Survey companies that map pipelines, quarries and farmland need an unmanned aircraft that covers long lines at aeroplane speed, yet takes off and lands vertically in a clearing. Our customer flies its own fleet and pays for every repair. Crews of two travel by van, carry no liquid fuel, and work in full sun and light rain.

The aircraft carries the customer's existing sensors, which have four M4 screws on 106 × 100 mm and a 45.6 V nominal supply at up to 2 A. It also needs a steadied camera of its own, so that the crew can see where it is going. A person beside it must be able to stop every drive without relying on the flight computer. Damage to a blade, motor, landing gear or steering actuator must be repairable at the site by exchanging parts, without gluing.

| Need | Target or limit |
|---|---|
| Volume | 120 a year |
| Payload | 3 kg |
| Cruise speed | 24 m/s |
| Flight time with payload | at least 60 min |
| Wing span | 3.5 m |
| Mass ready to fly, without payload | 21 kg, so that it stays under the 25 kg licence class when loaded |
| Longest item when packed | 2.0 m |
| Rigging | two people, 15 min, no more than a pocket tool |
| Touchdown | 1 m/s, also on one side first |
| Crew's camera | from ahead to straight down, at least 120° to each side |
| Stop control | at least 0.75 m from the nearest take-off blade |
| Weather | light rain |
| Price without payload | about €45,000 |

---

**Hover sets the power, cruise sets the shape**

I first assume 24 kg loaded, as the brief allows. My running estimate of the parts soon reaches 26.6 kg, so I size everything for that, or 261 N.

Tilting rotors would serve both flight phases, but each needs a pivot, an actuator and moving leads in its load path, all of which the customer would have to maintain. I choose four fixed lift rotors and one pusher. The price is dead weight in cruise: 4 × (469 g motor + 75 g propeller + 105 g controller) = 2.6 kg.

The lift propellers are 610 mm across. Ideal power for each is √(65³ / (2 × 1.225 × 0.292)) = 620 W. At 60% overall efficiency, the four take 4.1 kW, or 90 A at 45.6 V.

**Fitting five discs round a wing**

The booms stand 550 mm from the centre line, with rotors at y = 252 and 1,392 mm from the nose. The rear disc begins at 1,087 mm, just behind the wing's trailing edge at 1,071 mm, so the wing blocks neither disc.

The pusher turns between the rear discs. A 610 mm pusher would cut into them by over 20 mm. One of 534 mm clears them by about 13 mm, of which boom sway may take an estimated 4.5 mm. The lift rotors therefore turn only up to the hand-over at 22 m/s, and then park along the booms. Whether the remaining 8.5 mm cover joint play, building tolerances and gusts has to be worked out before release.

The wing has 1.15 m² including the part through the pod. At 22 m/s it needs a lift coefficient of 522 / (1.225 × 1.15 × 22²) = 0.77, against 1.11 at the stall, which I estimate at 18.3 m/s.

A stabiliser at boom height would span 1,100 mm and sit in the pusher's wake. Fins leaning inward by 29° carry a 705 mm stabiliser instead, about 100 mm above the pusher disc.

**Breaking 3.5 m into van-sized pieces**

A one-piece wing cannot meet the 2 m limit. Joints at the booms would need formed centre shells 1,100 mm wide. I put them 370 mm from the centre line, which gives centre shells of 740 mm and outer wings 1,380 mm long.

A loose 25 × 21 mm carbon tube joins the wings, with a 14 mm tube behind it against twist, which is bonded into the centre section and stands out 185 mm on each side. At 3.8 g the outer wing lifts 306 N at 0.57 m from the joint: 175 N m / 770 mm³ = 230 MPa. I take 600 MPa as the strength of such a tube.

Two draw latches hold each wing, two M6 thumb screws each boom, and two threaded collars the tail. Leads part at blind-mate or keyed connectors in the same joints.

The boom's spine is also a 25 × 21 mm tube. A rotor's peak thrust, estimated at 117 N, acts 499 mm from the doubler at the first bolt: 58 N m / 770 mm³ = 76 MPa.

**Shells at 120 a year**

Carbon and glass laminate would be lighter, but every shell takes hand lay-up and time in its mould. The price aim decides for vacuum-formed ASA: 1.45 mm on the pod, 1.0 mm on booms and stabiliser, and 0.8 mm on the outer wings. The shapes therefore have draft, split into halves, and carry lapping strips or tongues behind most seams. Rigid foam cores stop the thin wing skins from buckling: I estimate 12 MPa at 3.8 g and 30 K of sun, where they buckle at about 20.

Ribs, frames, most hatches, fins and control surfaces with curved faces are sintered in PA12. There are dozens of different ones, each needed 120 to 480 times a year, so injection moulds would not pay. Flat frames and trays are laser-cut plywood, and the long members are bought carbon tube. Motor mounts are milled from 6061-T6, because they carry hot motors and the ends of the boom's tubes.

**Motors, servos and their reserves**

All five drives use one motor type, so the customer stocks one spare. It is rated at 2 N m with a 3.6 N m peak. The centre of gravity is near y = 843 mm, so the rear pair carries (843 − 252) / 1,140 = 52%, or 68 N a rotor. That needs about 1.95 N m. Peak thrust is 1.7 times the share, but little rated torque remains for yaw at full load, and the estimated 1.95 N m must be confirmed by measurement.

In cruise I assume a lift-to-drag ratio of 12: 22 N × 24 m/s / 0.7 = 750 W at the shaft. At about 5,000 rpm this is 1.4 N m.

Five equal servos move the surfaces through 27 mm arms and horns. The worst is an aileron at 30 m/s: 551 Pa × 0.727 m × 0.062² m² × 0.3 = 0.46 N m, against 0.6 rated and 1.1 peak.

**Landing on two springs**

Two bows of 3 mm spring steel taper from 32 to 14 mm toward their feet and bolt through blocks into nut plates. At 1 m/s they take up 13 J of motion plus the weight's work. They spring only if the feet slide, so the feet are polyethylene glides. I estimate 900 MPa on one side first, and 1,040 MPa without friction, against a yield of 1,250 MPa.

**A camera under the chin**

Three hollow-shaft motors carry the camera below a well in the nose, on four silicone dampers. The head hangs off centre to balance, so the motors' 0.05 N m is left for steadying.

**Current, stopping and cooling**

Two 22.8 V, 32 Ah packs in series hold 1.46 kWh. The drives' current passes a 150 A fuse and a solid-state switch. Avionics have their own fused feed ahead of both, so they stay live after a stop.

The switch conducts only while a loop through a rocker on the starboard wing tip is closed. A cut lead or missing starboard wing therefore stops the drives too. Heavy leads run through the wing to the boom controllers, and tail leads run inside the booms.

Each lift motor breathes through a 1,340 mm² grille. The pusher is cooled by a scoop, and its controller by a finned heat sink under the tail cone.

**Building and repairing**

Frames, trays and most electronics go into the pod tub before the deck closes it; the data radio follows from above. Wings are built on their spars, the cores lowered on and the skins bonded. Booms are built along their tubes. Propellers go on last, after the direction checks.

At the site, four screws free a propeller and four a pair of legs. A lift motor has four screws under a hatch and a plug in the next bay. A servo comes out on its cover.

**Check against the brief**

- Payload, 3 kg: met; rails under the tray have the four M4 threads on 106 × 100 mm, each pulled with 28 N at 3.8 g where such an insert holds several hundred, beside a 45.6 V, 2 A socket. A closed belly hatch would blind a downward-looking sensor, so it has an opening of 100 × 100 mm below the rails. A 40 mm lens 30 mm above it sees 90° across; a wider view needs a larger opening.
- Cruise, 24 m/s: to be tested; 1.4 N m needed, 2 available.
- Flight time: to be tested. With 15% reserve and two minutes of hover, 1,100 Wh / 1,020 W gives about 65 min; the 1,020 W assumes 85% from battery to shaft, 50 W of electronics and 91 W for the payload. At a lift-to-drag ratio of 10 it is only about 55, and drag or mass would have to come down.
- Span: met, 3.50 m.
- Mass: missed, at an estimated 23.6 kg, and 26.6 kg loaded, over the 25 kg class. This is largely the cost of formed shells, which must change to laminate before release, with glass instead of carbon over the receivers. That may halve their 3.2 m² × 1.1 mm × 1.07 g/cm³ = 3.8 kg, but cannot alone shed the 2.6 kg plus the mass of a parachute and longer legs, so the sintered and plywood parts must get lighter too; whether that is enough has to be worked out.
- Packed length: met, 1.75 m for a boom with its propellers parked along it; the pod with nose, probe and spinner is 1.69 m.
- Rigging: to be tested; only the top hatches need a hex key.
- Touchdown: to be tested. Rubber feet would lock the bows and must not be fitted.
- Camera: met, 90° down and 150° to each side.
- Stop control: met, about 0.87 m.
- Repair without gluing: met; all four items are held by screws, though those that run in metal need a drop of fresh thread locker.
- Light rain: to be tested. The controllers are potted, but the pod is ventilated, its belly hatch has the sensor's opening and the motor grilles are open.
- Full sun: not shown. How hot the packs, motors and electronics get on a hot day has to be worked out, then tested.
- Price: not costed. One motor type and one servo type serve it; what the hand lay-up of laminate shells and the parachute add has to be worked out.
- Volume, 120 a year: open, until the moulds and hours that laminate shells take are known.

Three weak spots remain. An open circuit in one lift drive brings the aircraft down, which is why those branches have no fuses of their own. Before release it needs a parachute with its own trigger, which must also stop the drives so that no blade catches the lines, and a danger area, worked out and tested, that people keep out of while it flies too low for that to open. Room for the parachute has yet to be found in the crowded pod. The pusher reaches 60 mm below the feet and must be parked level on the ground; the autopilot must be set to park it so before each landing and to start it only in the air. Before release, longer leg bows must keep its disc clear even when fully sprung, and splay wider so that the feet still slide; their stress, and the taller aircraft's safety against tipping, have to be worked out anew. In a crosswind at full load, rated torque cannot hold the nose across the wind, and peak torque is there for seconds only. The autopilot must therefore be set to turn the nose into the wind, and flight tests must show how much wind the aircraft then bears. None of the changes named here and in the check above is in the model yet: it still has the formed shells, the heavier sintered and plywood parts and the short leg bows, and it lacks the parachute.

design.py (build123d, millimetres) builds the pieces and their assembly, and ends with product, the parts list, where each made piece names the folder of its shop programs. Part 1 of 5:

FILE: design.py
"""Twin-boom lift-and-cruise VTOL aircraft of 3.5 m span, in flight. x is to port, y aft from the nose, z up."""
import math
from bisect import bisect
from functools import cache
from itertools import accumulate

from build123d import *



# ================================================================ sizes
PROP_R, LIFT_PITCH = 305, 230                             # 24 x 9 inch
# With payload the wing stalls at 18.3 m/s; it takes over at 22, with a lift coefficient of 0.77, and cruises at 24
# The lift rotors turn only up to that hand-over, where full rudder sways and twists a boom 4.5 toward the pusher; in cruise they are parked along the booms
PUSHER_R, CRUISE_PITCH = 267, 330
BOOM_X, BOOM_Z = 550, 324
ROTOR_Y, ROTOR_ANGLE = (252, 1392), (-50, 47)             # front and rear; the port blades' angle from the span
PUSHER_Y, PUSHER_Z = 1477, PUSHER_R                       # the motor's base
INCIDENCE, DATUM_Z = 2, 380
CHORD_PLANE = Pos(0, 0, DATUM_Z) * Rot(-INCIDENCE, 0, 0)  # pod and wing are laid out on the wing's chord plane
DRAFT, SEAM, BOND, SLIP = 1.5, 0.09, 0.08, 0.1            # half the glue line between two shells; glue line under a skin; play round a tube
POD_WALL, SKIN, WING_SKIN, PRINT_WALL, PLY = 1.45, 1.0, 0.8, 1.3, 3
PLAY = 0.3                                                # on each side of the spigots and covers that come apart
LAP, STRIP_T, POD_STRIP_T = 12, 0.8, 1.6                  # a strip behind each seam of the formed shells locates both halves and laps each by this much
BOOM_BOND, ROOT_BOND = 0.12, 0.5                          # glue line of a boom's strips; more glue line in the wing root's leading edge, where the formed wall varies most

# Pod rows: y, half width, bottom, widest line, top, fullness below and above
POD = [(0, 5, -32, -27, -22, 2, 2), (14, 16, -43, -26, -13, 2, 2), (50, 33, -63, -23, -1, 2, 2), (110, 54, -98, -16, 14, 2.1, 2), (190, 73, -139, -8, 24, 2.2, 2),
       (255, 82, -174, -3, 28, 2.3, 2), (300, 87, -191, -1, 30, 2.4, 2), (358, 91, -195, 0, 32, 2.6, 2), (520, 98, -190, 0, 42, 2.7, 2), (820, 100, -180, 0, 56, 2.8, 2),
       (1050, 100, -172, 0, 58, 2.8, 2), (1180, 98, -167, 0, 56, 2.8, 2.1), (1290, 93, -162, -10, 53, 2.7, 2.2), (1390, 80, -152, -30, 42, 2.6, 2.2),
       (1470, 60, -130, -50, 18, 2.3, 2.2), (1510, 44, -106, -58, -12, 2, 2), (1530, 28, -88, -60, -32, 2, 2)]
NOSE_TIP, NOSE_END, CONE_START, CONE_END, SHELL_GAP = 24, 358, 1180, POD[-1][0], 0.3
PITOT_D, PITOT_OUT, PITOT_IN = 7, 113, 40
BELLY_Y, BELLY_Z, BELLY_RIB_Y, CATCH_Y = (540, 1112), -122, (560, 990, 1095), (602, 950)
CATCH_W, CATCH_L, CATCH_PEG, CATCH_PEG_Z = 20, 54, (6.3, 1.2), -104
NOSE_LATCH_Z, LATCH, LATCH_PITCH, LATCH_PLATE, LATCH_TOOTH = (-15, -127), (56, 22), 42, 1.2, (5, 9, 6, 3.6)   # the tooth: from x, to x, half width, height
HATCH_Y, HATCH_W, HATCH_LEDGE, HATCH_SCREW = ((532, 826), (876, 1126)), 128, (7, 21), 7.5
HATCH_PLAY = 0.5                                          # round the lip, dimples and screws of a top hatch, whose sintered length scatters
HATCH_LIP, GASKET, GASKET_ROOM = (1.5, 17), (4, 3.2), 2   # the foam is squeezed by 37% at the screws and about 28% between them
NOSE_FRAME_Y, BULKHEAD_Y, FRAME_Y = (330, 345), (346, 384), (521, 1160)
CONE_SPIGOT, CONE_SCREW_Y, CONE_SCREW_Z = 16, 1172, (-110, 28)
WEB_X, WEB_END, WEB_TOP, WEB_HUMP, WEB_LOW = 60.5, FRAME_Y[1] + PLY, 16, 30, (-150, -82)   # inner face; bottom edge at the batteries and at the payload bay
TAB = 24
# The pod is ventilated, not sealed: only its top hatches have gaskets, and the controllers are potted
# Trays: from y, to y, underside, where their tabs are
BATTERY_TRAY, AVIONICS_TRAY = (437, 770, -143, (470, 600, 740)), (772, 1150, -73, (825, 1000, 1115))
SHELF_L, SHELF_Y, SHELF_Z, SHELF_SLOT = 48, (410, 1125), (WEB_TOP - PLY, -22), (44, 12)
PACK, PACK_Y, PACK_HANDLE, STRAP_Y, STRAP_W, STRAP_T = (110, 210, 76), 545, (64, 140, 6), (570, 628), 25, 1.2
STOP_H, STOP_TABS, STOP_TAB = 2 * PACK[2], (18, 130), 15
LEAD_WAY, LEAD_WAY_D, SHELF_WAY_Z = (75, -20), 14, -6     # the nose's and the radio's leads run outside the side webs, clear of the packs
BOARD, BOARD_Y, BOARD_HOLES, BOARD_T, SPACER = (104, 120), 1040, (92, 108), 2, 6
# Board terminals for plus and minus, and its plugs: x, y from the board's middle
BATTERY_PADS, WING_PADS, PUSHER_PADS, LEAD_HOLES = ((30, -48), (-30, -48)), ((38, -8), (38, 8)), ((28, 30), (12, 30)), (5, 3.8)
AUTOPILOT_PLUGS, PAYLOAD_PLUG, GIMBAL_PLUG, RADIO_PLUG, REGULATOR_PLUG = ((-13, -53), (1, -53)), (13, -53), (0, 24), (-14, 24), (-28, 24)
AVIONICS_PAD, RETURN_PAD, SMALL_HOLES = (46, 17), (43, -43), (2.3, 1.4)   # the avionics' own feed, and the main switch's minus
REGULATOR, REGULATOR_X, CONE_PLUG_X = (50, 26, 12), -28, 20   # on the rear shelf: the servos' supply and the tail cone's plug
CONE_WAY, CONE_WAY_Z, BUNG_SQUEEZE = (24, 14), -13, 0.7   # that plug passes the rear frame here
CONE_LEADS = ((5, 5, -1), (5, -5, -1), (2, 0, 2.5))       # plus, minus and signal in that way: diameter, x, z
AUTOPILOT, AUTOPILOT_Y, FOAM = (44, 84, 20), 897, 4
MAIN_PLUG, MAIN_PLUG_AT, MAIN_POLE, MAIN_FOOT = (34, 46, 20), (33, 798), 10, (24, 18)   # one to each pack; the foot of its fixed half is let into the tray
MAIN_X = MAIN_PLUG_AT[0] + MAIN_POLE                      # the fuse and the main switch lie in the plus lead, the current sensor in the minus lead
FUSE, FUSE_Y, SENSOR, SENSOR_Y = (26, 70, 22), 861, (17, 38, 14), 854   # the holder takes an ISO 8820-5 fuse with bolts 30 apart
MAIN_SWITCH, MAIN_SWITCH_Y, AVIONICS_FUSE = (28, 70, 20), 938, (14, 36, 16)
SWITCH_AT, SWITCH_BODY, SWITCH_PANEL = (1648, 955, 17.6), (19, 12.7, 13), 2.5   # the arming switch, on top of the starboard wing tip and 870 from the nearest disc
# The radio's finned back stands through the deck: 7 W warm it by 35 K in still air and by 8 K in flight
RADIO, RADIO_R, RADIO_FINS = (66, 50, 22), 6, (12, 5, 1.2, 10)   # count, pitch, thickness, height
ANTENNA_AT, ANTENNA_L, SMA, SMA_BODY = (304, 916), 100, (6.35, 0.706), 8   # a whip on each wing root, over its access cover and 360 from the packs; SMA thread 1/4-36
CONTROL_RECEIVER, CONTROL_RECEIVER_AT = (18, 30, 8), (1138, -100)   # the pilot's second link, low on the starboard web
RECEIVER, RECEIVER_AT, AIR_SENSOR, AIR_SENSOR_AT = (50, 50, 15), (0, 155, 352), (20, 28, 10), (-38, 182)   # both on the gimbal well; the compass is 285 from the packs
PAYLOAD_Y, PAYLOAD_HOLES, RAIL, PAYLOAD_SOCKET, PAYLOAD_WAY = 860, (106, 100), (14, 120, 9), (30, 20, 10), (PAYLOAD_PLUG[0], 962)   # four M4 under the centre of gravity
PAYLOAD_VIEW = (100, 100)                                 # the belly hatch's opening, through which a sensor looks down
LEG_Y, LEG_TOP, LEG_T, LEG_FLAT, LEG_R, LEG_BEND, LEG_STRAIGHT, FOOT_SOLE = (493, 1132), 171, 3, 40, 58, 72, 66, 5
LEG_PLAN = [(0, 18), (14, 18), (21, 24), (35, 24), (48, 16), (110, 7), (122, 7)]   # seen from above: x, half width
LEG_SCREWS, LEG_HOLE, LEG_SEAT_W, CLINCH_HOLE = (56, 22), 5.5, 12, 6.4   # four M5 through the block into a nut plate; a seat under each pair
LEG_BLOCK_L, LEG_BLOCK_TOP, LEG_FLOOR, LEG_CHEEK, NUT_PLATE = 42, (WEB_LOW[0], -138), 9, (3, 26), (70, 36, 3)   # the floor is measured from the bow; a cheek's thickness and height
SINK_AT, SINK_FINS, SINK_SEAT, SINK_RIM = (1293, -161, 4), (9, 7.3, 1.3, 19), 12, 9   # y, z, slope; count, pitch, thickness, height
SINK, SINK_HOLES = (SINK_FINS[1] * (SINK_FINS[0] - 1) + SINK_FINS[2], 130, 2.5), (SINK_FINS[1] * (SINK_FINS[0] - 2), 110)   # its base; the screws stand in the outer gaps
SINK_SLOT = (100, 40, -9)                                 # side view: between centres, width, height
# A scoop on the tail cone rams 9 l/s through the firewall and the pusher motor and out round its hub: 14 K in cruise, 28 K in a climb
SCOOP, SCOOP_W, SCOOP_R, SCOOP_FLANGE = [(1196, 82), (1235, 79), (1275, 67), (1308, 50)], 72, 14, 10   # rows: y, top
INLET_AT, INLET_SLOT, INLET_W = (1238, 55), (34, *SINK_SLOT[1:]), 31
CONE_STRIP_Y, CONE_TONGUE_END = (1280, PUSHER_Y), 1522
FIREWALL_D, FIREWALL_PCD, FIREWALL_T = 96, 84, 3

# Gimbal well: its side view as corners (y, z, radius), and the camera's centre
WELL_SIDE, WELL_Y, WELL_R, WELL_TOP, WELL_WALL, WELL_FLANGE = [(50, 258, 0), (140, 310, 90), (236, 310, 62), (292, 157, 0)], 182, (66, 58), 302, 1.4, 4
CAMERA_Y, CAMERA_Z, DAMPER, DAMPER_PITCH = 176, 209, (14, 14), (48, 72)
GIMBAL_MOTOR, GIMBAL_PCD, GIMBAL_BORE, ARM_T, ARM_W, GIMBAL_DRIVER = (34, 15), 20, 8, 3, 28, (28, 26, 6)
GIMBAL_STOP, STOP_AT, STOP_SWING = (2, 1.5), (13, 15), 155   # a pin in each motor runs in a groove of its rotor, so that the leads cannot be wound up: diameter, height; radius, angle; swing each way
# The head hangs off centre so that it balances: the camera to starboard, against the pitch motor, and the pitch axis ahead of the housing's middle
YAW_ARM, ROLL_ARM, PITCH_AHEAD = (52, 61, 18), (33, 45, 12), 8   # reach, rise, bend radius
CAMERA_R, CAMERA_W, CAMERA_LID, SNOUT, LENS_D, LID_SCREWS = 30, 54, 4, (44, 48), 32, ((-9, 23), (-9, -23))

# Wing root rows: x, leading edge, trailing edge, height above and depth below the chord plane
STUB = [(50, 425, 1172, 30, 34), (96, 500, 1140, 30, 27), (136, 560, 1115, 30, 18), (186, 610, 1095, 30, 14), (245, 655, 1078, 30, 13), (310, 691, 1067, 30, 12), (370, 713, 1064, 30, 12)]
# Root fillet rows: y, reach from the corner below and above; at both ends they bring the rims of tub and deck together
ROOT_BLEND, BLEND_SUNK = [(450, 9, 12), (510, 9, 18), (560, 20, 16), (620, 24, 15), (800, 25, 16), (1040, 25, 18), (1110, 19, 20), (1165, 12, 14)], 0.8
PANEL = [STUB[-1], (1600, 883, 1109, 18, 8)]
JOINT_X, TIP_X, JOINT_GAP = PANEL[0][0], PANEL[1][0], 0.2
# Winglet rows: x, z, cant, leading edge, trailing edge, thickness inboard and outboard
WINGLET = [(1640, 0, 0, 888, 1110, 17, 8), (1678, 0, 8, 892, 1110, 15, 7), (1698, 7, 35, 915, 1108, 11, 6), (1709, 24, 62, 950, 1108, 9, 5), (1723, 62, 66, 988, 1109, 7, 4),
           (1737, 99, 66, 1022, 1108, 5, 3), (1745, 122, 66, 1040, 1097, 4, 2), (1748, 132, 66, 1054, 1082, 2, 2)]
SWEEP = math.degrees(math.atan((PANEL[1][2] - PANEL[0][2]) / (TIP_X - JOINT_X)))   # of trailing edge, hinge and spar
JOINER, SLEEVE, JOINER_AT, JOINER_END, SLEEVE_END = (25, 21), (27.5, 25.1), (850, 8), 778, 779.9   # outside, bore; y, z; the joiner has 4 of end play between its stops
DOWEL, DOWEL_SLEEVE, DOWEL_AT, DOWEL_END, DOWEL_SLEEVE_END = (14, 10), (16, 14.1), (955, 5), 555, 558   # a rotor's full thrust shears it with 18 MPa
SPAR, SPAR_AT, SPAR_END, WAY_AHEAD = (18, 15), (540, 926, 5), 1610, 33
RIB_X, STUB_RIB_X, RIB_W, SPIGOT = (775.4, 778.4, 781.5), 200, 14, 14   # two ribs B and rib C, bonded face to face, hand the spar's load to the sleeve's end: 26 MPa at 3.8 g
HINGE_RIB_X, CORE_GAP, CORE_TAIL, CORE_DRAFT = (860, 869.5), 0.3, 26, 1.5
CORE_ROOF, CORE_WEB, CORE_PITCH = 4, 4, 31                # lanes lighten the foam cores from below; their pitch is this at most
WING_LATCH_Y, ACCESS_AT, ACCESS = (745, 990), (304, 872), (76, 100)
PLUG, PLUG_AT = (12, 38, 12), (893, 8)                    # blind-mate connector for power and signals, at the wing joint
PLUG_FLOAT, PLUG_PEGS, NOSE_PLUG_AT = 1, (3, 1.4, 9), (345.5, 8)   # how far its contacts float; the boom plug's pegs: diameter, length, y
BOOM_PLUG_AT, BOOM_BOLT_Y, BOLT_HOLE_Z, INSERT_Z, THUMB_L = (890, -1.5), (796, 1017), (18, 17.5), (19.5, 17.5), 50
NAV_LIGHT, NAV_AT = (6, 46, 3), (1620, 954, -7.5)

# Control surfaces: length, nose radius at both ends, chord behind the hinge, hinge over the chord plane
AILERON, AILERON_X, AILERON_HORN, AILERON_TUBE = (727, 8, 7.6, 62, 3), 872, 102, (8, 6)
RUDDER, RUDDER_S, RUDDER_HORN, RUDDER_PIN = (292, 6.6, 5.8, 47, 0), 30, 28, (3, 40)
ELEVATOR_CHORD, ELEVATOR_R, ELEVATOR_HORN, ELEVATOR_TUBE = 48, 5.7, 315, (6, 4)
HINGE_T, HINGE_GAP, HINGE_TONGUE = 3, 2.2, 0.7            # the middle hinge: thickness, where the halves end, its tongue's height in nose radii
FLAP_WALL, FLAP_GAP, COVE = 0.9, 1, 0.65                  # the skin ends COVE x the nose radius ahead of the hinge
HORN_R, HORN_FACE, AILERON_LINK, TAIL_LINK, SERVO_DROP, BALL_D, BALL_W = 27, 2, 138, 72, 5, 5.5, 4.4
SERVO, SERVO_LUGS, SERVO_HOLES = (-38, -4, -7.5, 22.5, -5, 5), (-25, -17, -14, 29, -1, 1), ((-21, -11), (-21, 26))
COVER, COVER_AT, COVER_OPENING, COVER_SCREW = (54, 72), (-16, 7.5), (48, 50), 31

# Boom rows, about its axis: y, half width, bottom, widest line, top, fullness below and above
BOOM = [(172, 5, -4, 0, 6, 2, 2), (178, 14, -8, 0, 16, 2, 2), (194, 26, -13, 0, 25, 2.2, 2.2), (222, 38, -15, 0, 31, 2.8, 2.5), (252, 41, -16, 0, 32, 3.2, 2.6), (290, 37, -22, 0, 32, 3, 2.6),
        (335, 26, -26, 0, 30, 2.8, 2.6), (420, 22, -27, 0, 28, 3, 2.8), (720, 22, -27, 0, 28, 3, 3), (1070, 22, -27, 0, 22, 3, 3), (1140, 22, -27, 0, 26, 3, 3), (1240, 22, -27, 0, 26, 3, 2.8),
        (1310, 26, -25, 0, 27, 2.8, 2.6), (1354, 37, -22, 0, 29, 3, 2.6), (1392, 41, -16, 0, 30, 3.2, 2.6), (1430, 37, -20, 0, 29, 3, 2.6), (1480, 25, -22, 0, 25, 2.6, 2.5),
        (1550, 19, -20, 0, 20, 2, 2), (1618, 17, -17, 0, 17, 2, 2)]
SADDLE_Y, BOOM_TUBE, STUB_TUBE, TUBE_Z, POST_W, BOLT_SEAT = (725, 1085), (25, 21), (25, 22), -3, 31, -24
DOUBLER, DOUBLER_L = SLEEVE, 90                           # bonded over the tube at each bolt: full thrust gives 73 MPa beside the holes
# A controller's finned back stands through its hatch, in the air that the rotor draws: 30 W on 100 cm2 at 8 m/s warm it by about 60 K
ESC, ESC_FINS, LEAD_PLUG, LEAD_PLUG_Y = (35, 84, 13), (7, 4.6, 1.2, 6), (21, 30, 10), 69   # count, pitch, thickness, height; a plug at each end
CRADLE_Y, CRADLE_W, CRADLE_L, CRADLE_TOP, BAY_L, BAY_Z, BAY_POSTS, POST_TOP = (465, 1200), 28, 80, 11, 180, 8, (29, 2 * LEAD_PLUG_Y), 17
# Hatches on a boom's top, through which the motors are changed: y, size, opening, underside of the frame
BOOM_BAYS = {f"{end} motor": (y, (56, 66), (48, 44), 10) for end, y in zip(("Front", "Rear"), ROTOR_Y)}
# Each has a grille of 1,340 mm2, through which the rotor draws 5 l/s down the windings: 180 W warm them by 45 K in a hover of two minutes
GRILLE_SLOT, GRILLE_PITCH, GRILLE_COUNT = (20, 4.4), (6, 22), (8, 2)
# The seam strips of a boom, each a pair that hoops join under the cover: from y, to y
BOOM_STRIPS, HOOP_W = {"Front motor": (190, 362), "Front bay": (362.3, 724.7), "Rear bay": (1085.3, 1300), "Rear motor": (1300.3, 1598)}, 6
MOUNT_W, MOUNT_Z, MOUNT_Y, MOUNT_BORE = 34, (-18, 12, 15, 22), (38, 70), 41   # bottom, motor seat, top at the ends, top; gap, end; where the bores end
MOUNT_PIN, MOUNT_PIN_Y, PIN_HOLE = (3, 32), 56, 3.1         # a cross pin in each socket sets the motor upright
MOTOR_D, MOTOR_H, MOTOR_PCD, MOTOR_OPENING, HUB_H, HUB_PCD, PROP_HUB, CLAMP_T = 69, 36, 30, 73, 19, 23, (44, 10), 3
MOTOR_BASE, STATOR, STATOR_Z, STATOR_BORE, TEETH, POLES, END_TURN = (60, 6), (62, 18), 10, 24, 24, 28, 2.5
FLUX_RING, BELL_ROOF, BELL_SPIGOT = 1.7, 3, 3             # a steel ring behind the magnets closes their flux; it sits on a spigot of the bell
BEARING, BEARING_Z = (8, 19, 6), (2, 24)                  # 698
SPINNER, CRUISE_ESC = (40, 32), (50, 90, 18)
# Tail coupling, along the boom
SOCKET_Y, SOCKET_D, SOCKET_L, SOCKET_SHANK, COUPLING_THREAD = 1600, 31.4, 44, 22, (34, 1.5)
PLUG_SPIGOT, PLUG_FLANGE, PLUG_TAIL, PLUG_BORE = 16, (32, 3), 30, 22
COLLAR_Y, COLLAR, COLLAR_THREAD = 1620, (40, 46), 20
TAIL_TUBE, TAIL_TUBE_END, STUB_END, STUB_SLOT_Y, STUB_SLOT = (30, 27), 1880, 1626, 1515, (36, 6)
COLLAR_RING, RING_GROOVE, RING_Z = 1.5, (32.5, 2), 41     # an O-ring in the collar's bore, squeezed 17% on the tail tube: its friction keeps the collar from shaking loose
# Upright pins clock the coupling, as (y, top): socket, stub and its insert; the key in plug and insert; plug and tail tube; tail tube and fin
COUPLING_PIN, COUPLING_PINS, KEY_SLOT = (3, 8), ((1614, 15.6), (1632, 15), (1671, 14.8), (1795, 16.3)), (3.2, 15)
FLANGE_Y = SOCKET_Y + SOCKET_L + PLUG_FLANGE[1]
# A glass sleeve and a glass-fibre pin in each bonded lap keep the carbon tubes off the anodised socket and plug
GLASS_T, GLASS_RIM = 0.2, 0.3                             # its wall, and its rim under the tail tube's end
SOCKET_LAP, SOCKET_SEAT = STUB_END - SOCKET_Y, STUB_TUBE[0] + 2 * GLASS_T + SLIP
PLUG_SEAT = TAIL_TUBE[1] - 2 * GLASS_T - SLIP
# Tail
FIN_LEAN, STAB_Z, CORNER_R, FIN_ROOT, STAB_EDGES, TAIL_THICK = 29, 644, 34, (1812, 2048), (1938, 2122), 0.1
FIN_SPIGOT, DUCT_Y = 10, 2018
FIN_FOOT = [(1783, 16.5), (1900, 16.5), (1975, 15), (2030, 11), (2050, 5)]   # y, radius
STAB_SPAR, STAB_SPAR_Y, STAB_SPAR_OUT, STAB_RIB_X, STAB_PLUG, STAB_SCREW = (10, 7), 1966, 10, (-165, 0, 165), 20, (344, 1954)
SMALL, LARGE = (2.2, 6.5, 1.7, 2.5), (2.9, 9.5, 2.3, 3.3)                    # tapping screws: size, length, pilot, clearance
CABLE_BEND = 3.5                                          # bend radius in diameters
BASE, TOP = (Align.CENTER, Align.CENTER, Align.MIN), (Align.CENTER, Align.CENTER, Align.MAX)


# ================================================================ sculpted outlines
def row_at(rows, at):
    """The row at any station, on curves that pass through the given rows and never overshoot them."""
    rates = [[(v - u) / (b[0] - a[0]) for u, v in zip(a, b)] for a, b in zip(rows, rows[1:])]
    slopes = [rates[0], *([2 * p * q / (p + q) if p * q > 0 else 0 for p, q in zip(a, b)] for a, b in zip(rates, rates[1:])), rates[-1]]
    k = min(max(bisect([r[0] for r in rows], at) - 1, 0), len(rows) - 2)
    h = rows[k + 1][0] - rows[k][0]
    t = (at - rows[k][0]) / h
    return [(1 + 2 * t) * (1 - t) ** 2 * a + t * (1 - t) ** 2 * h * p + t * t * (3 - 2 * t) * b + t * t * (t - 1) * h * q
            for a, b, p, q in zip(rows[k], rows[k + 1], slopes[k], slopes[k + 1])]


def spaced(points, count):
    """Points at even steps along a fine polyline."""
    run = [0, *accumulate(math.dist(a, b) for a, b in zip(points, points[1:]))]
    spots = [(bisect(run, s := run[-1] * k / count) - 1, s) for k in range(1, count)]
    return [points[0], *([u + (v - u) * (s - run[i]) / (run[i + 1] - run[i]) for u, v in zip(points[i], points[i + 1])] for i, s in spots), points[-1]]


def stations(rows, start, end, step):
    """Stations for a loft, at even steps along the outline."""
    fine = [row_at(rows, start + (end - start) * k / 200)[:3] for k in range(201)]
    return [p[0] for p in spaced(fine, max(round((end - start) / step), 4))]


def quarter(rows, y, side, inset=0):
    """A quarter of the section at y as (x, z) points, from the widest line to the crown (side 1) or the keel (side -1), inset under the skin."""
    row, ahead = row_at(rows, y), row_at(rows, y + 1)
    column = 4 if side > 0 else 2
    half = row[1] - inset * math.hypot(1, ahead[1] - row[1])
    high = abs(row[column] - row[3]) - inset * math.hypot(1, ahead[column] - row[column])
    n = row[6 if side > 0 else 5]
    m, lean = n * max(1, high / half), high * math.tan(math.radians(DRAFT))
    fine = []
    for k in range(201):
        turn = math.pi / 4 * (1 - math.cos(math.pi * k / 200))
        rise = math.sin(turn) ** (2 / m)
        fine.append(((half - lean * rise) * max(math.cos(turn), 0) ** (2 / n), row[3] + side * high * rise))
    return spaced(fine, 8)


def arch(rows, y, side, inset=0):
    """The upper or lower half of the section at y, as one curve."""
    port = quarter(rows, y, side, inset)
    points = [Vector(x, y, z) for x, z in port] + [Vector(-x, y, z) for x, z in port[-2::-1]]
    step = (points[1] - points[0]).length
    ways = [Vector(-math.tan(math.radians(DRAFT)), 0, way * side) * step for way in (1, -1)]
    return Edge.make_spline(points, ways, parameters=list(range(len(points))), scale=False)


def closed(edge, past=0):
    """A half section closed on its parting plane, or past it, with draft."""
    a, b = edge @ 0, edge @ 1
    if not past:
        return Wire([edge, Edge.make_line(b, a)])
    flare = (b - a).normalized() * abs(past) / 10
    corners = [b, b + flare + Vector(0, 0, past), a - flare + Vector(0, 0, past), a]
    return Wire([edge, *(Edge.make_line(p, q) for p, q in zip(corners, corners[1:]))])


@cache
def hull(name, start, end, inset=0, side=0, past=0):
    """The pod or the boom between two stations: whole, or only its upper (1) or lower (-1) half, which may run past the parting."""
    rows, step = {"pod": (POD, 30 if side else 18), "boom": (BOOM, 16)}[name]
    wires = [closed(arch(rows, y, side, inset), -side * past) if side else Wire([arch(rows, y, 1, inset), arch(rows, y, -1, inset)]) for y in stations(rows, start, end, step)]
    return Solid.make_loft(wires)


def drafted(edge):
    """An arch from its port end as far as it has draft for a tool that is drawn sideways."""
    end = 0.4
    while abs((edge % (end + 0.001)).Z) > math.sin(math.radians(DRAFT - 0.3)):
        end += 0.001
    return edge.trim(0, end)


@cache
def flank(start, end, inset=0, past=0):
    """The port half of the pod between two stations, closed on the centre plane or, with draft, past it."""
    wires = []
    for y in stations(POD, start, end, 12):
        upper, lower = (drafted(arch(POD, y, side, inset)) if past else arch(POD, y, side, inset).trim(0, 0.5) for side in (1, -1))
        corners = [upper @ 1, *(edge @ 1 - (edge % 1) * ((edge @ 1).X + past) / (edge % 1).X for edge in (upper, lower) if past), lower @ 1]
        wires.append(Wire([upper, *(Edge.make_line(p, q) for p, q in zip(corners, corners[1:])), lower]))
    return Solid.make_loft(wires)


EDGE = 0.7                        # half the thickness of a trailing edge
FOIL_STATIONS = [(k / 14) ** 2 for k in range(15)]


def foil_height(u, high):
    """NACA four-digit thickness form at the chord fraction u."""
    return high * 10 * (0.2969 * math.sqrt(u) - 0.126 * u - 0.3516 * u ** 2 + 0.2843 * u ** 3 - 0.1036 * u ** 4) + EDGE * u


def foil_edge(lead, trail, high, side, inset=0, sweep=0):
    """The upper (1) or lower (-1) side of a section in the YZ plane, from its leading edge aft, inset under the skin."""
    chord, nose, end = trail - lead, inset * math.hypot(1, sweep), 1
    for k in range(2, 20):
        end = min(end + math.copysign(0.5 ** k, foil_height(end, high) - inset - EDGE / 2), 1)
    points = [Vector(0, lead + nose, 0)]
    for u in FOIL_STATIONS[1:]:
        y = lead + nose + (chord * end - nose) * u
        v = (y - lead) / chord
        slope = (foil_height(v + 1e-4, high) - foil_height(v - 1e-4, high)) / (2e-4 * chord)
        points.append(Vector(0, y, side * (foil_height(v, high) - inset * math.hypot(1, slope * math.hypot(1, sweep)))))
    points[1] = Vector(0, points[1].Y, side * max(side * points[1].Z, 0.4 * side * points[2].Z))
    return Edge.make_spline(points, parameters=list(range(len(points))))


def foil(lead, trail, up, down, inset=0, sweep=0, side=0, past=0):
    """A whole section, or its upper or lower half closed on the chord plane or past it."""
    upper, lower = foil_edge(lead, trail, up, 1, inset, sweep), foil_edge(lead, trail, down, -1, inset, sweep)
    if not side:
        return Wire([upper, Edge.make_line(upper @ 1, lower @ 1), lower])
    edge = upper if side > 0 else lower
    a, b = edge @ 0, edge @ 1
    corners = [b, Vector(0, b.Y + past / 10, -side * past), *([Vector(0, a.Y - past / 10, -side * past)] if past else []), a]
    return Wire([edge, *(Edge.make_line(p, q) for p, q in zip(corners, corners[1:]))])


def wing_section(x, inset=0, side=0, past=0, rows=None):
    rows = rows or (STUB if x < JOINT_X else PANEL)
    row = row_at(rows, x)
    return Pos(x, 0, 0) * foil(*row[1:], inset, row_at(rows, x + 1)[1] - row[1], side, past)


@cache
def stub(start, end, inset=0, side=0, past=0):
    """The port wing root, which flares into the pod."""
    count = max(round((end - start) / 22), 2)
    return Solid.make_loft([wing_section(start + (end - start) * k / count, inset, side, past, STUB) for k in range(count + 1)])


@cache
def panel(start, end, inset=0, side=0, past=0):
    """The port outer wing between two stations."""
    return Solid.make_loft([wing_section(x, inset, side, past, PANEL) for x in (start, end)], True)


@cache
def winglet(inset=0):
    rows = [(TIP_X, 0, 0, *PANEL[1][1:]), *WINGLET]
    return Solid.make_loft([Pos(x, 0, z) * Rot(0, -cant, 0) * foil(lead, trail, up, down, min(inset, down / 2), 0.6) for x, z, cant, lead, trail, up, down in rows])


FIN_PLANE = Pos(BOOM_X, 0, BOOM_Z) * Rot(0, -90 - FIN_LEAN, 0)   # x up the fin, z out of its inner face
CORNER = 90 - FIN_LEAN
FIN_HIGH = (STAB_Z - BOOM_Z - CORNER_R * (1 - math.cos(math.radians(CORNER)))) / math.cos(math.radians(FIN_LEAN))
CORNER_X = BOOM_X - FIN_HIGH * math.sin(math.radians(FIN_LEAN)) - CORNER_R * math.sin(math.radians(CORNER))
FIN = [(s, lead, trail, (trail - lead) * TAIL_THICK / 2, (trail - lead) * TAIL_THICK / 2) for s, (lead, trail) in ((0, FIN_ROOT), (FIN_HIGH, STAB_EDGES))]
STAB = FIN[1][1:]


@cache
def fin(start, end, inset=0):
    """The straight part of the port fin, in its own plane."""
    return Solid.make_loft([wing_section(s, inset, rows=FIN) for s in (start, end)], True)


@cache
def stab(start, end, inset=0, side=0, past=0):
    return Solid.extrude(Face(Pos(start, 0, 0) * foil(*STAB, inset, 0, side, past)), (end - start, 0, 0))


def fin_corner(inset=0):
    """The bend from the port fin into the stabiliser."""
    return Solid.revolve(Face(Pos(CORNER_X, 0, STAB_Z) * foil(*STAB, inset)), CORNER, Axis((CORNER_X, 0, STAB_Z - CORNER_R), (0, 1, 0)))


def pod_width(y, height, side):
    """The pod's half width at a height above (side 1) or below the chord plane."""
    row = row_at(POD, y)
    high, n = (row[4], row[6]) if side > 0 else (-row[2], row[5])
    return (row[1] - height * math.tan(math.radians(DRAFT))) * (1 - (max(height, 0) / high) ** (n * max(1, high / row[1]))) ** (1 / n)


def root_height(x, y, side):
    """The wing root's height above (side 1) or below the chord plane; ahead of the wing and behind it, it runs on through that plane."""
    _, lead, trail, up, down = row_at(STUB, x)
    height = foil_height(min(max((y - lead) / (trail - lead), 0), 1), up if side > 0 else down)
    return min(height, 0.55 * (y - lead)) - max(y - trail + 15, 0) ** 2 / 90


def blend_curve(y, side):
    """The fillet's section at y, from a little inside the wing to a little inside the pod."""
    def on_side(height):
        return Vector(pod_width(y, height, side), y, side * height)

    reach, height = row_at(ROOT_BLEND, y)[2 if side > 0 else 1], 0
    for _ in range(6):
        height = root_height(on_side(height).X, y, side)
    corner = on_side(height)
    end = height + reach / (on_side(height + 1) - corner).length
    a = Vector(corner.X + reach, y, side * (root_height(corner.X + reach, y, side) - BLEND_SUNK))
    b = on_side(end) + (on_side(end + 1) - on_side(end)).normalized().cross(Vector(0, side, 0)) * BLEND_SUNK
    return Edge.make_bezier(a, corner * 0.82 + (a + b) * 0.09, b)


@cache
def root_blend(side, inset=0):
    """The fillet between the pod and the port wing root. It runs out through the chord plane at both ends."""
    wires, start, end = [], ROOT_BLEND[0][0], ROOT_BLEND[-1][0]
    for y in (start + (end - start) * k / 49 for k in range(50)):
        curve, behind, points = blend_curve(y, side), blend_curve(y + 1, side), []
        for t in (k / 6 for k in range(7)):
            inward = (curve % t).cross(Vector(0, side, 0))
            points.append(curve @ t + inward * inset * math.hypot(1, (behind @ t - curve @ t).dot(inward)))
        back = [points[-1], Vector(points[-1].X - 12, y, points[-1].Z - side * 12), Vector(points[-1].X - 12, y, -side * 50), Vector(points[0].X + 20, y, -side * 50), points[0]]
        wires.append(Wire([Edge.make_spline(points, parameters=list(range(7))), *(Edge.make_line(p, q) for p, q in zip(back, back[1:]))]))
    return Solid.make_loft(wires)


def centre_solids(side, inset=0, past=0, over=0):
    """The upper or lower half of the pod's middle, of both wing roots and of their fillets."""
    root, blend = stub(STUB[0][0], JOINT_X + over, inset, side, past), root_blend(side, inset) & block(0, 300, 400, 1200, *sorted((-side * past, side * 80)))
    return [hull("pod", NOSE_END - over, CONE_START + over, inset, side, past), root, root.mirror(Plane.YZ), blend, blend.mirror(Plane.YZ)]


def centre_body(side, past=0, over=0):
    return [Pos(0, 0, side * SEAM) * s for s in centre_solids(side, 0, past, over)]


def pod_face(y, inset):
    """The pod's section at y, as a sketch with x across and y up."""
    return Plane.XZ.location.inverse() * Pos(0, -y, 0) * Face(Wire([arch(POD, y, 1, inset), arch(POD, y, -1, inset)]))


def foil_face(section):
    """A wing or tail section as a sketch with x aft and y up."""
    return Plane.YZ.location.inverse() * Pos(-section.center().X, 0, 0) * Face(section)


# Blade rows: radius, chord, thickness, rise over the hub's middle
BLADE = [(16, 26, 8, 0), (45, 34, 7, 1), (75, 53, 5.5, 2), (110, 62, 4.6, 2), (160, 58, 3.8, 2), (215, 47, 3, 1), (265, 34, 2.2, -1), (295, 24, 1.6, -2), (PROP_R, 14, 1.2, -2)]


def blade(tip, pitch, hand):
    """One blade along x. It thrusts toward +z, turning anticlockwise about z if hand is 1."""
    wires, root = [], BLADE[0][0]
    for k in range(15):
        _, chord, thick, rise = row_at(BLADE, root + (PROP_R - root) * k / 14)
        r, chord = root + (tip - root) * k / 14, chord * tip / PROP_R
        angle = math.degrees(math.atan(pitch / (2 * math.pi * r))) * min(1, (r - root) / 70)
        sides = [Edge.make_three_point_arc((0, -chord / 2, s * 0.4), (0, 0, s * thick / 2), (0, chord / 2, s * 0.4)) for s in (1, -1)]
        wires.append(Pos(r, 0, rise) * Rot(hand * angle, 0, 0) * Wire([*sides, *(Edge.make_line(sides[0] @ t, sides[1] @ t) for t in (0, 1))]))
    return Solid.make_loft(wires)


def flap(x0, x1, size, inset=0):
    """A stretch of a control surface along its hinge: a round nose and a wedge."""
    length, r0, r1, chord, drop = size
    wires = []
    for x in (x0, x1):
        r = r0 + (r1 - r0) * x / length
        tail = chord * (1 - inset / (r - EDGE))
        lean, low, r = math.asin((r - EDGE) / chord), drop * tail / chord, r - inset
        upper, lower = ((x, r * math.sin(lean + s * drop / chord), s * r * math.cos(lean + s * drop / chord)) for s in (1, -1))
        corners = [lower, (x, tail, -low - EDGE), (x, tail, -low + EDGE), upper]
        wires.append(Wire([Edge.make_three_point_arc(upper, (x, -r, 0), lower), *(Edge.make_line(p, q) for p, q in zip(corners, corners[1:]))]))
    return Solid.make_loft(wires, True)


# ================================================================ places
def block(x0, x1, y0, y1, z0, z1):
    return Solid.make_box(x1 - x0, y1 - y0, z1 - z0, Plane((x0, y0, z0)))


def pin(place, d, z0, z1):
    """A cylinder along the z of a place."""
    return place * Solid.make_cylinder(d / 2, z1 - z0, Plane((0, 0, z0)))


def at(place, x=0, y=0, z=0):
    return (place * Pos(x, y, z)).position


def way(place, x=0, y=0, z=1):
    return at(place, x, y, z) - place.position


def twin(place):
    """The place on the other side of the aircraft."""
    flip, plane = lambda v: Vector(-v.X, v.Y, v.Z), Plane(place)
    return Plane(flip(plane.origin), -flip(plane.x_dir), flip(plane.z_dir)).location


def both(*places):
    return [*places, *map(twin, places)]


def ring(d, count, start=0):
    return [Pos(d / 2 * math.cos(a), d / 2 * math.sin(a)) for a in (math.radians(start + 360 * k / count) for k in range(count))]


def grid(w, h):
    return [Pos(x * w / 2, y * h / 2) for y in (-1, 1) for x in (-1, 1)]


def on_skin(solid, inside, out):
    """Where a line from a point inside leaves a body: z is the skin's normal, x points aft."""
    point, normal = max(solid.find_intersection_points(Axis(inside, out)), key=lambda hit: hit[0].dot(Vector(out)))
    normal = normal * math.copysign(1, normal.dot(Vector(out)))
    return Plane(point, Vector(0, 1, 0) - normal * normal.Y, normal).location


def on_pod(y, z):
    side = 1 if z > 0 else -1
    return Pos(0, 0, side * SEAM) * on_skin(hull("pod", y - 30, y + 30, 0, side), (0, y, z), (1, 0, 0))


def under_wing(x, y):
    return Pos(0, 0, -SEAM) * on_skin((stub if x < JOINT_X else panel)(x - 15, x + 15), (x, y, 0), (0, 0, -1))


def latch_place(a, middle, b, lift):
    """A latch across a seam, over three spots of the skin; it lies on the highest."""
    along = (b.position - a.position).normalized()
    normal = way(middle) - along * way(middle).dot(along)
    centre = (a.position + b.position) / 2
    return Plane(centre + normal.normalized() * (lift + max((middle.position - centre).dot(normal), 0)), along, normal).location


@cache
def nose_latches():
    return [latch_place(*(on_pod(NOSE_END + d * LATCH_PITCH / 2, z) for d in (-1, 0, 1)), 0.12) for z in NOSE_LATCH_Z]


@cache
def wing_latches():
    return [latch_place(*(under_wing(JOINT_X + d * LATCH_PITCH / 2, y) for d in (-1, 0, 1)), 0.12) for y in WING_LATCH_Y]


def latch_hole(latch, end):
    return latch * Pos(end * LATCH_PITCH / 2, 0, 0)


@cache
def cone_screws():
    return both(*(on_pod(CONE_SCREW_Y, z) for z in CONE_SCREW_Z))


@cache
def catch_pegs():
    return [on_pod(y, CATCH_PEG_Z) for y in CATCH_Y]


@cache
def antenna_seats():
    x, y = ANTENNA_AT
    return both(Pos(0, 0, SEAM) * on_skin(stub(x - 15, x + 15), (x, y, 0), (0, 0, 1)))


def hatch_screws(span):
    return [Pos(0, y, row_at(POD, y)[4] - 2.5) for y in (span[0] + HATCH_SCREW, span[1] - HATCH_SCREW)]


def spar_y(x):
    return SPAR_AT[1] + (x - SPAR_AT[0]) * math.tan(math.radians(SWEEP))


def hinge_y(x):
    return row_at(PANEL, x)[2] - AILERON[3]


ON_CHORD = CHORD_PLANE.inverse()
BOOM_PLACE = Pos(BOOM_X, 0, BOOM_Z)
ALONG_X, ALONG_Y, FLIP = Rot(0, 90, 0), Rot(-90, 0, 0), Rot(180, 0, 0)
SPAR_PLACE = Pos(*SPAR_AT) * Rot(0, 0, SWEEP) * ALONG_X
JOINER_PLACE, DOWEL_PLACE = Pos(0, *JOINER_AT) * ALONG_X, Pos(0, *DOWEL_AT) * ALONG_X
PUSHER = Pos(0, PUSHER_Y, PUSHER_Z) * ALONG_Y
PITOT = Pos(0, 0, POD[0][3]) * Rot(INCIDENCE, 0, 0) * ALONG_Y
SINK_PLACE, INLET_PLACE = Pos(0, *SINK_AT[:2]) * Rot(SINK_AT[2], 0, 0), Pos(0, *INLET_AT) * FLIP
LEGS = [Pos(0, y, LEG_TOP) for y in LEG_Y]
BOOM_BOLTS = [Pos(0, y, BOLT_SEAT) * FLIP for y in BOOM_BOLT_Y]
BOLT_HOLES, BOOM_INSERTS = ([ON_CHORD * BOOM_PLACE * Pos(0, y, z) * FLIP for y, z in zip(BOOM_BOLT_Y, heights)] for heights in (BOLT_HOLE_Z, INSERT_Z))
BOOM_PLUG = Pos(BOOM_X, *BOOM_PLUG_AT)
NOSE_PLUG = Plane((0, *NOSE_PLUG_AT), (0, 0, 1), (0, -1, 0)).location
PAYLOAD_MOUNTS = [Pos(0, PAYLOAD_Y, AVIONICS_TRAY[2] - RAIL[2]) * p * FLIP for p in grid(*PAYLOAD_HOLES)]
AILERON_HINGE = Pos(AILERON_X, hinge_y(AILERON_X), AILERON[4]) * Rot(0, 0, SWEEP)
AILERON_SERVO = AILERON_HINGE * Pos(AILERON_HORN, -AILERON_LINK, -SERVO_DROP)
FIN_SWEEP = math.degrees(math.atan((STAB_EDGES[1] - FIN_ROOT[1]) / FIN_HIGH))
# The rudder's hinge runs from its top down, with z toward the fin's outer face
RUDDER_HINGE = FIN_PLANE * Pos(RUDDER_S, row_at(FIN, RUDDER_S)[2], 0) * Rot(0, 0, FIN_SWEEP) * Pos(RUDDER[0] + 10, -RUDDER[3], 0) * Rot(0, 180, 0)
RUDDER_SERVO = RUDDER_HINGE * Pos(RUDDER[0] - RUDDER_HORN, -TAIL_LINK, 0)
RUDDER_PINS = [RUDDER_HINGE * Pos(x, 0, 0) * ALONG_X for x in (-28, RUDDER[0] - 14)]
STAB_PLACE, WINGLET_PLACE = Pos(0, 0, STAB_Z), Pos(TIP_X, 0, 0) * Rot(0, -35, 0)   # the winglet's x runs from its root to its tip
ELEVATOR = (CORNER_X - FLAP_GAP, ELEVATOR_R, ELEVATOR_R, ELEVATOR_CHORD, 0)
ELEVATOR_Y = STAB_EDGES[1] - ELEVATOR_CHORD
ELEVATOR_HINGE = STAB_PLACE * Pos(0, ELEVATOR_Y, 0)
ELEVATOR_SERVO = ELEVATOR_HINGE * Pos(ELEVATOR_HORN, -TAIL_LINK, 0)   # its twin, to starboard, is the one that is fitted
STAB_SCREW_PLACE = Pos(*STAB_SCREW, -foil_height((STAB_SCREW[1] - STAB[0]) / (STAB[1] - STAB[0]), STAB[2]) - SEAM) * Rot(171, 0, 0)


def arm_seat(arm):
    """Where the next motor's stator sits on a gimbal arm."""
    return Plane((arm[0], 0, arm[1]), (0, 0, 1), (-1, 0, 0)).location


YAW_PLACE = Plane((0, CAMERA_Y, CAMERA_Z + YAW_ARM[1]), (0, 1, 0), (0, 0, -1)).location
ROLL_PLACE = Plane((0, CAMERA_Y + YAW_ARM[0] - GIMBAL_MOTOR[1], CAMERA_Z), (1, 0, 0), (0, -1, 0)).location
GIMBAL_STATORS = [YAW_PLACE * Pos(0, 0, -GIMBAL_MOTOR[1]), YAW_PLACE * arm_seat(YAW_ARM), ROLL_PLACE * arm_seat(ROLL_ARM)]
PITCH_PLACE = GIMBAL_STATORS[2] * Pos(0, 0, GIMBAL_MOTOR[1])
CAMERA_PLACE = PITCH_PLACE * Pos(-PITCH_AHEAD, 0)
GIMBAL_ROTORS = [p * Pos(0, 0, -GIMBAL_MOTOR[1]) for p in (YAW_PLACE, ROLL_PLACE * Rot(0, 0, -120), PITCH_PLACE)]   # the roll rotor is set on by one hole, which puts its stops beyond the range
STATOR_HOLES, ROTOR_HOLES = ring(GIMBAL_PCD, 3), ring(GIMBAL_PCD, 3, 60)
DAMPERS = [Pos(0, WELL_Y, WELL_TOP) * p for p in grid(*DAMPER_PITCH)]

# ================================================================ pod
def centre_shell(side):
    """The upper or lower shell of the pod's middle and the wing roots, before it is trimmed."""
    with BuildPart() as shell:
        for body in centre_body(side):
            add(body)
        for room in centre_solids(side, POD_WALL - SEAM, over=2):
            add(room, mode=Mode.SUBTRACT)
    return shell.part


def pod_holes(side):
    """The drilled holes of the tub (-1) or the deck (1), as (place, diameter)."""
    holes = [(p, LARGE[3]) for p in cone_screws() if side * p.position.Z > 0]
    if side < 0:
        holes += [(p, LARGE[3]) for p in both(*(latch_hole(p, 1) for p in nose_latches()), *(latch_hole(p, -1) for p in wing_latches()))]
        holes += [(p, CATCH_PEG[0] + 2 * SLIP) for p in both(*catch_pegs())]
    else:
        holes += [(p, 6.5) for p in antenna_seats()]
    return holes


LEG_WINDOW, RADIO_WINDOW = (LEG_SEAT_W + 1, LEG_SCREWS[1] + LEG_SEAT_W + 1), (RADIO[0] + 2 * SLIP, RADIO[1] + 2 * SLIP)


def leg_windows():
    """Where the leg blocks' seats pass through the tub."""
    return [Pos(side * LEG_SCREWS[0] / 2, at(ON_CHORD * leg).Y) for leg in LEGS for side in (1, -1)]


def make_pod_tub():
    with BuildPart() as tub:
        add(centre_shell(-1))
        add(block(-120, 120, *BELLY_Y, -220, BELLY_Z), mode=Mode.SUBTRACT)
        with BuildSketch(), Locations(ACCESS_AT, (-ACCESS_AT[0], ACCESS_AT[1])):
            RectangleRounded(*ACCESS, 8)
        extrude(amount=-30, mode=Mode.SUBTRACT)
        with BuildSketch(), Locations(*leg_windows()):
            RectangleRounded(*LEG_WINDOW, LEG_SEAT_W / 2)
        extrude(amount=-220, mode=Mode.SUBTRACT)
        add([pin(p, d, -5, 3) for p, d in pod_holes(-1)], mode=Mode.SUBTRACT)
    return tub.part


def make_pod_deck():
    with BuildPart() as deck:
        add(centre_shell(1))
        with BuildSketch():  # openings for the hatches and the radio
            for y0, y1 in HATCH_Y:
                with Locations((0, (y0 + y1) / 2)):
                    RectangleRounded(HATCH_W, y1 - y0, 16)
            with Locations((0, SHELF_Y[0])):
                RectangleRounded(*RADIO_WINDOW, RADIO_R + SLIP)
        extrude(amount=80, mode=Mode.SUBTRACT)
        add([pin(p, d, -5, 3) for p, d in pod_holes(1)], mode=Mode.SUBTRACT)
    return deck.part


@cache
def make_port_pod_strip():
    """Laps the seam of tub and deck, from the nose bulkhead along the wing root's leading edge to its end rib; the trailing edge closes on a land of its own"""
    y0, x1 = BULKHEAD_Y[1] + PLAY, JOINT_X - RIB_W - PLAY
    inner = [(x - LAP * 2 / 3, lead + LAP) for x, lead, *_ in STUB[1:]]
    with BuildPart() as band:
        with BuildSketch():
            with BuildLine():
                Spline(*inner)
                Polyline(inner[-1], (inner[-1][0], y0), (inner[0][0], y0), inner[0])
            make_face()
        extrude(amount=LAP, both=True)
        add(block(0, x1, y0, 800, -LAP - 1, LAP + 1), mode=Mode.INTERSECT)
        with BuildSketch(Plane.YZ), Locations((STUB[1][1] + LAP, 0)), GridLocations(0, 2 * LAP, 1, 2):  # relieved where it turns from the pod into the root
            SlotOverall(2.5 * LAP, LAP)
        extrude(amount=STUB[2][0], mode=Mode.SUBTRACT)

    def room(inset):
        return [hull("pod", y0 - 10, 560, inset), stub(STUB[0][0], JOINT_X, inset + ROOT_BOND), *(root_blend(side, inset + ROOT_BOND) & block(0, 300, 400, 600, *sorted((0, side * 80))) for side in (1, -1))]

    with BuildPart() as strip:
        add(band.part)
        add(band.part.cut(*room(POD_WALL + BOND)), mode=Mode.SUBTRACT)
        add(room(POD_WALL + BOND + POD_STRIP_T), mode=Mode.SUBTRACT)
    return strip.part


def make_belly_hatch():
    y0, y1 = BELLY_Y[0] + 0.5, BELLY_Y[1] - 0.5
    with BuildPart() as hatch:
        add(Pos(0, 0, -SEAM) * hull("pod", y0, y1, 0, -1))
        add(block(-120, 120, y0 - 5, y1 + 5, BELLY_Z - SHELL_GAP, 10), mode=Mode.SUBTRACT)
        add(hull("pod", y0 - 2, y1 + 2, POD_WALL - SEAM, -1), mode=Mode.SUBTRACT)
        with BuildSketch(), Locations((0, PAYLOAD_Y)):
            RectangleRounded(*PAYLOAD_VIEW, 8)
        extrude(amount=-220, mode=Mode.SUBTRACT)
    return hatch.part


def belly_rib(y):
    """Stiffens the belly hatch, so that the catches stay in their holes; its horns locate it in the tub."""
    outline = pod_face(y + PLY / 2, POD_WALL + SLIP)
    horn = (outline & Edge.make_line((-120, BELLY_Z), (120, BELLY_Z))).bounding_box().max.X - 0.3
    with BuildPart() as rib:
        with BuildSketch():
            add(outline)
            add(pod_face(y, 12), mode=Mode.SUBTRACT)
            with Locations((0, BELLY_Z + 9)):
                Rectangle(2 * horn, 100, align=(Align.CENTER, Align.MAX), mode=Mode.INTERSECT)
        extrude(amount=PLY)
    return rib.part


def make_front_belly_rib():
    return belly_rib(BELLY_RIB_Y[0])


def make_middle_belly_rib():
    return belly_rib(BELLY_RIB_Y[1])


def make_rear_belly_rib():
    return belly_rib(BELLY_RIB_Y[2])


def belly_catch(k):
    """Bonded to the belly hatch; its sprung arm snaps a peg into the tub."""
    y, seat = CATCH_Y[k], on_pod(CATCH_Y[k], BELLY_Z)
    skin = lambda inset: Pos(0, 0, -SEAM) * hull("pod", y - 30, y + 30, inset, -1)
    with BuildPart() as catch:
        with BuildSketch(seat):
            RectangleRounded(CATCH_W, CATCH_L, 5)
        extrude(amount=8, both=True)
        add(skin(-1.7), mode=Mode.INTERSECT)
        with BuildSketch(seat):  # a rib on the bonded half, and a finger ridge at the arm's tip
            with Locations((0, -CATCH_L / 4)):
                SlotOverall(CATCH_L / 2 - 6, 7, rotation=90)
            with Locations((0, CATCH_L / 2 - 4)):
                SlotOverall(CATCH_W - 6, 4)
        extrude(amount=3, both=True)
        add(skin(-0.12), mode=Mode.SUBTRACT)
        peg = catch_pegs()[k] * Pos(0, 0, -CATCH_PEG[1])
        add(pin(peg, CATCH_PEG[0], 0, CATCH_PEG[1] + 0.8).cut(peg * Rot(24, 0, 0) * block(-5, 5, 0, 5, -3, 0)))   # its upper half is the lead-in
    return catch.part


@cache
def make_port_front_catch():
    return belly_catch(0)


@cache
def make_port_rear_catch():
    return belly_catch(1)


def hatch_way(span, grow=0):
    """The way through a coaming, as a sketch."""
    with BuildSketch(Plane.XY.offset(5)) as opening, Locations((0, sum(span) / 2)):
        RectangleRounded(HATCH_W - 2 * (HATCH_LEDGE[0] - grow), span[1] - span[0] - 2 * (HATCH_LEDGE[1] - grow), 4 + grow)
    return opening.sketch


def deck_skin(span, inset):
    return hull("pod", span[0] - 20, span[1] + 20, inset, 1)


def top_hatch(span):
    """The lip under it stiffens it against its gasket"""
    y0, y1 = span
    with BuildPart() as lip:
        extrude(hatch_way(span, -HATCH_PLAY) - hatch_way(span, -HATCH_PLAY - HATCH_LIP[0]), amount=70)
        add(deck_skin(span, POD_WALL / 2), mode=Mode.INTERSECT)
        add(Pos(0, 0, -HATCH_LIP[1]) * deck_skin(span, POD_WALL), mode=Mode.SUBTRACT)
    with BuildPart() as hatch:
        with BuildSketch(Plane.XY.offset(5)), Locations((0, (y0 + y1) / 2)):
            RectangleRounded(HATCH_W - 1, y1 - y0 - 1, 15.5)
        extrude(amount=70)
        add(deck_skin(span, 0), mode=Mode.INTERSECT)
        add(deck_skin(span, POD_WALL), mode=Mode.SUBTRACT)
        add(lip.part)
        with Locations(*hatch_screws(span)):  # dimples for the screw heads
            with Locations((0, 0, -1.5)):
                Cylinder(6, 3.2, align=BASE)
            Cylinder(4.3, 6, align=BASE, mode=Mode.SUBTRACT)
            Cylinder(2 + HATCH_PLAY, 8, mode=Mode.SUBTRACT)
    return hatch.part


def coaming(span):
    """The sunk ledge under a top hatch; the screws stand outside the gasket"""
    y0, y1 = span
    with BuildPart() as room:
        with BuildSketch(Plane.XY.offset(5)), Locations((0, (y0 + y1) / 2)):
            RectangleRounded(HATCH_W, y1 - y0, 16)
        extrude(amount=70)
        add(deck_skin(span, POD_WALL + GASKET_ROOM), mode=Mode.SUBTRACT)
    with BuildPart() as ledge:
        with BuildSketch(Plane.XY.offset(5)), Locations((0, (y0 + y1) / 2)):
            RectangleRounded(HATCH_W + 8, y1 - y0 + 14, 20)
        extrude(amount=70)
        add(deck_skin(span, POD_WALL + BOND), mode=Mode.INTERSECT)
        add(deck_skin(span, POD_WALL + GASKET_ROOM + 1.8), mode=Mode.SUBTRACT)
        add(room.part, mode=Mode.SUBTRACT)
        extrude(hatch_way(span), amount=70, mode=Mode.SUBTRACT)
        with Locations(*hatch_screws(span)):
            with Locations((0, 0, -1.5)):
                Cylinder(6 + HATCH_PLAY, 6, align=BASE, mode=Mode.SUBTRACT)
                Cylinder(6.8, 9.5, align=TOP)
            Cylinder(2.5, 30, mode=Mode.SUBTRACT)
    return ledge.part


def gasket(span):
    """Foam tape on a coaming, at its free thickness"""
    top = POD_WALL - 0.75 * (GASKET[1] - GASKET_ROOM)
    with BuildPart() as tape:
        extrude(hatch_way(span, 1 + GASKET[0]) - hatch_way(span, 1), amount=70)
        add(deck_skin(span, top), mode=Mode.INTERSECT)
        add(deck_skin(span, top + GASKET[1]), mode=Mode.SUBTRACT)
    return tape.part


def make_battery_hatch():
    return top_hatch(HATCH_Y[0])


def make_avionics_hatch():
    return top_hatch(HATCH_Y[1])


def make_battery_coaming():
    return coaming(HATCH_Y[0])


def make_avionics_coaming():
    return coaming(HATCH_Y[1])


def nose_plug_seat(y0, y1, inset):
    """The lug under the crown that holds one half of the nose's connector"""
    w, h, z = PLUG[1] / 2, PLUG[0] / 2, NOSE_PLUG_AT[1]
    lug = block(-w - 2.5, w + 2.5, y0, y1, z - h - 2, 50) & hull("pod", y0 - 6, y1 + 6, inset)
    return lug.cut(block(-w - SLIP, w + SLIP, y0 - 1, y1 + 1, z - h - SLIP, z + h + SLIP))


def make_nose_bulkhead():
    """Bonded into the pod's front; its spigot carries the nose cone."""
    y0, y1 = BULKHEAD_Y
    screws = both(*(latch_hole(p, 1) for p in nose_latches()))
    with BuildPart() as bulkhead:
        add([hull("pod", NOSE_END, y1, POD_WALL + BOND), hull("pod", y0, NOSE_END + 2, POD_WALL + PLAY)])
        add(hull("pod", y0 - 2, y1 - 2.5, POD_WALL + 2).cut(*(pin(p, 9, -12, 0) for p in screws)), mode=Mode.SUBTRACT)
        with BuildSketch(Plane.XZ.offset(-y1)), Locations((0, -78)):
            RectangleRounded(2 * WEB_X - 14, 170, 25)
        extrude(amount=3, mode=Mode.SUBTRACT)
        add(nose_plug_seat(y0 + 0.5, NOSE_END - 0.5, POD_WALL + 1))
        add([pin(p, LARGE[2], -10, 1) for p in screws], mode=Mode.SUBTRACT)
    return bulkhead.part


def frame_outline(y):
    return pod_face(y + PLY / 2, POD_WALL + BOND + 0.05)


def make_front_frame():
    with BuildPart() as frame:
        with BuildSketch():
            add(frame_outline(FRAME_Y[0]))
            with Locations((0, WEB_LOW[0] - SLIP)):  # the webs pass in the corners of the opening
                Rectangle(2 * (WEB_X + PLY + SLIP), WEB_TOP - WEB_LOW[0] + 2 * SLIP, align=(Align.CENTER, Align.MIN), mode=Mode.SUBTRACT)
            with Locations(LEAD_WAY, (-LEAD_WAY[0], LEAD_WAY[1])):
                Circle(LEAD_WAY_D / 2, mode=Mode.SUBTRACT)
            with GridLocations(2 * row_at(POD, FRAME_Y[0])[1], 0, 2, 1):  # clear of the seam strips and the root fillets
                Rectangle(10, 8 * LAP, mode=Mode.SUBTRACT)
        extrude(amount=PLY)
    return frame.part


def make_rear_frame():
    """A closed wall, which keeps the scoop's pressure and rain from the autopilot and its barometer."""
    with BuildPart() as frame:
        with BuildSketch():
            add(frame_outline(FRAME_Y[1]))
            with Locations((0, (WEB_TOP + WEB_LOW[1]) / 2)), GridLocations(2 * WEB_X + PLY, 0, 2, 1):
                Rectangle(PLY + 2 * SLIP, WEB_TOP - WEB_LOW[1] + 2 * SLIP, mode=Mode.SUBTRACT)
            with Locations((CONE_PLUG_X, CONE_WAY_Z)):
                RectangleRounded(*CONE_WAY, 2, mode=Mode.SUBTRACT)
        extrude(amount=PLY)
    return frame.part


STOP_Y = PACK_Y - PACK[1] / 2 - PLY
PACK_Z, TRAY_Z = BATTERY_TRAY[2] + PLY, AVIONICS_TRAY[2] + PLY


def make_side_web():
    """Carries the trays, hangs them on the wing's sleeve and rear joiner, and stands on both leg blocks."""
    y0, (low, high), heel = BULKHEAD_Y[1], WEB_LOW, FRAME_Y[1] - LEG_BLOCK_L
    leg = [(heel - 30, high), (heel, LEG_BLOCK_TOP[1]), (FRAME_Y[1], LEG_BLOCK_TOP[1]), (FRAME_Y[1], high)]
    with BuildPart() as web:
        with BuildSketch():
            Polygon((y0, low), (780, low), (815, high), *leg, (WEB_END, high), (WEB_END, WEB_TOP), (1010, WEB_TOP), (985, WEB_HUMP), (815, WEB_HUMP), (790, WEB_TOP), (y0, WEB_TOP), align=None)
            with Locations(JOINER_AT):
                Circle(SLEEVE[0] / 2 + SLIP, mode=Mode.SUBTRACT)
            with Locations(DOWEL_AT):
                Circle(DOWEL[0] / 2 + SLIP, mode=Mode.SUBTRACT)
            for y, z, w, h in ((410, -85, 30, 84), (482, -62, 50, 115), (600, -62, 95, 115), (715, -62, 95, 115), (905, 2, 56, 30), (920, -38, 130, 28), (1075, -45, 110, 22)):
                with Locations((y, z)):
                    RectangleRounded(w, h, 10, mode=Mode.SUBTRACT)
            slots = [(y, tray[2]) for tray in (BATTERY_TRAY, AVIONICS_TRAY) for y in tray[3]] + list(zip(SHELF_Y, SHELF_Z))
            with Locations(*((y, z + PLY / 2) for y, z in slots)):
                Rectangle(TAB + 2 * SLIP, PLY + 2 * SLIP, mode=Mode.SUBTRACT)
            with Locations(*((STOP_Y + PLY / 2, PACK_Z + z) for z in STOP_TABS)):
                Rectangle(PLY + 2 * SLIP, STOP_TAB + 2 * SLIP, mode=Mode.SUBTRACT)
            with Locations((SHELF_Y[0], SHELF_WAY_Z)):
                SlotOverall(36, 14, mode=Mode.SUBTRACT)
        extrude(amount=PLY)
    return web.part


def tabbed(y0, y1, tabs, width=TAB):
    """The outline of a plate between the side webs."""
    with BuildSketch() as plate:
        with Locations((0, (y0 + y1) / 2)):
            Rectangle(2 * WEB_X, y1 - y0)
        with Locations(*((0, y) for y in tabs)):
            Rectangle(2 * (WEB_X + PLY), width)
    return plate.sketch
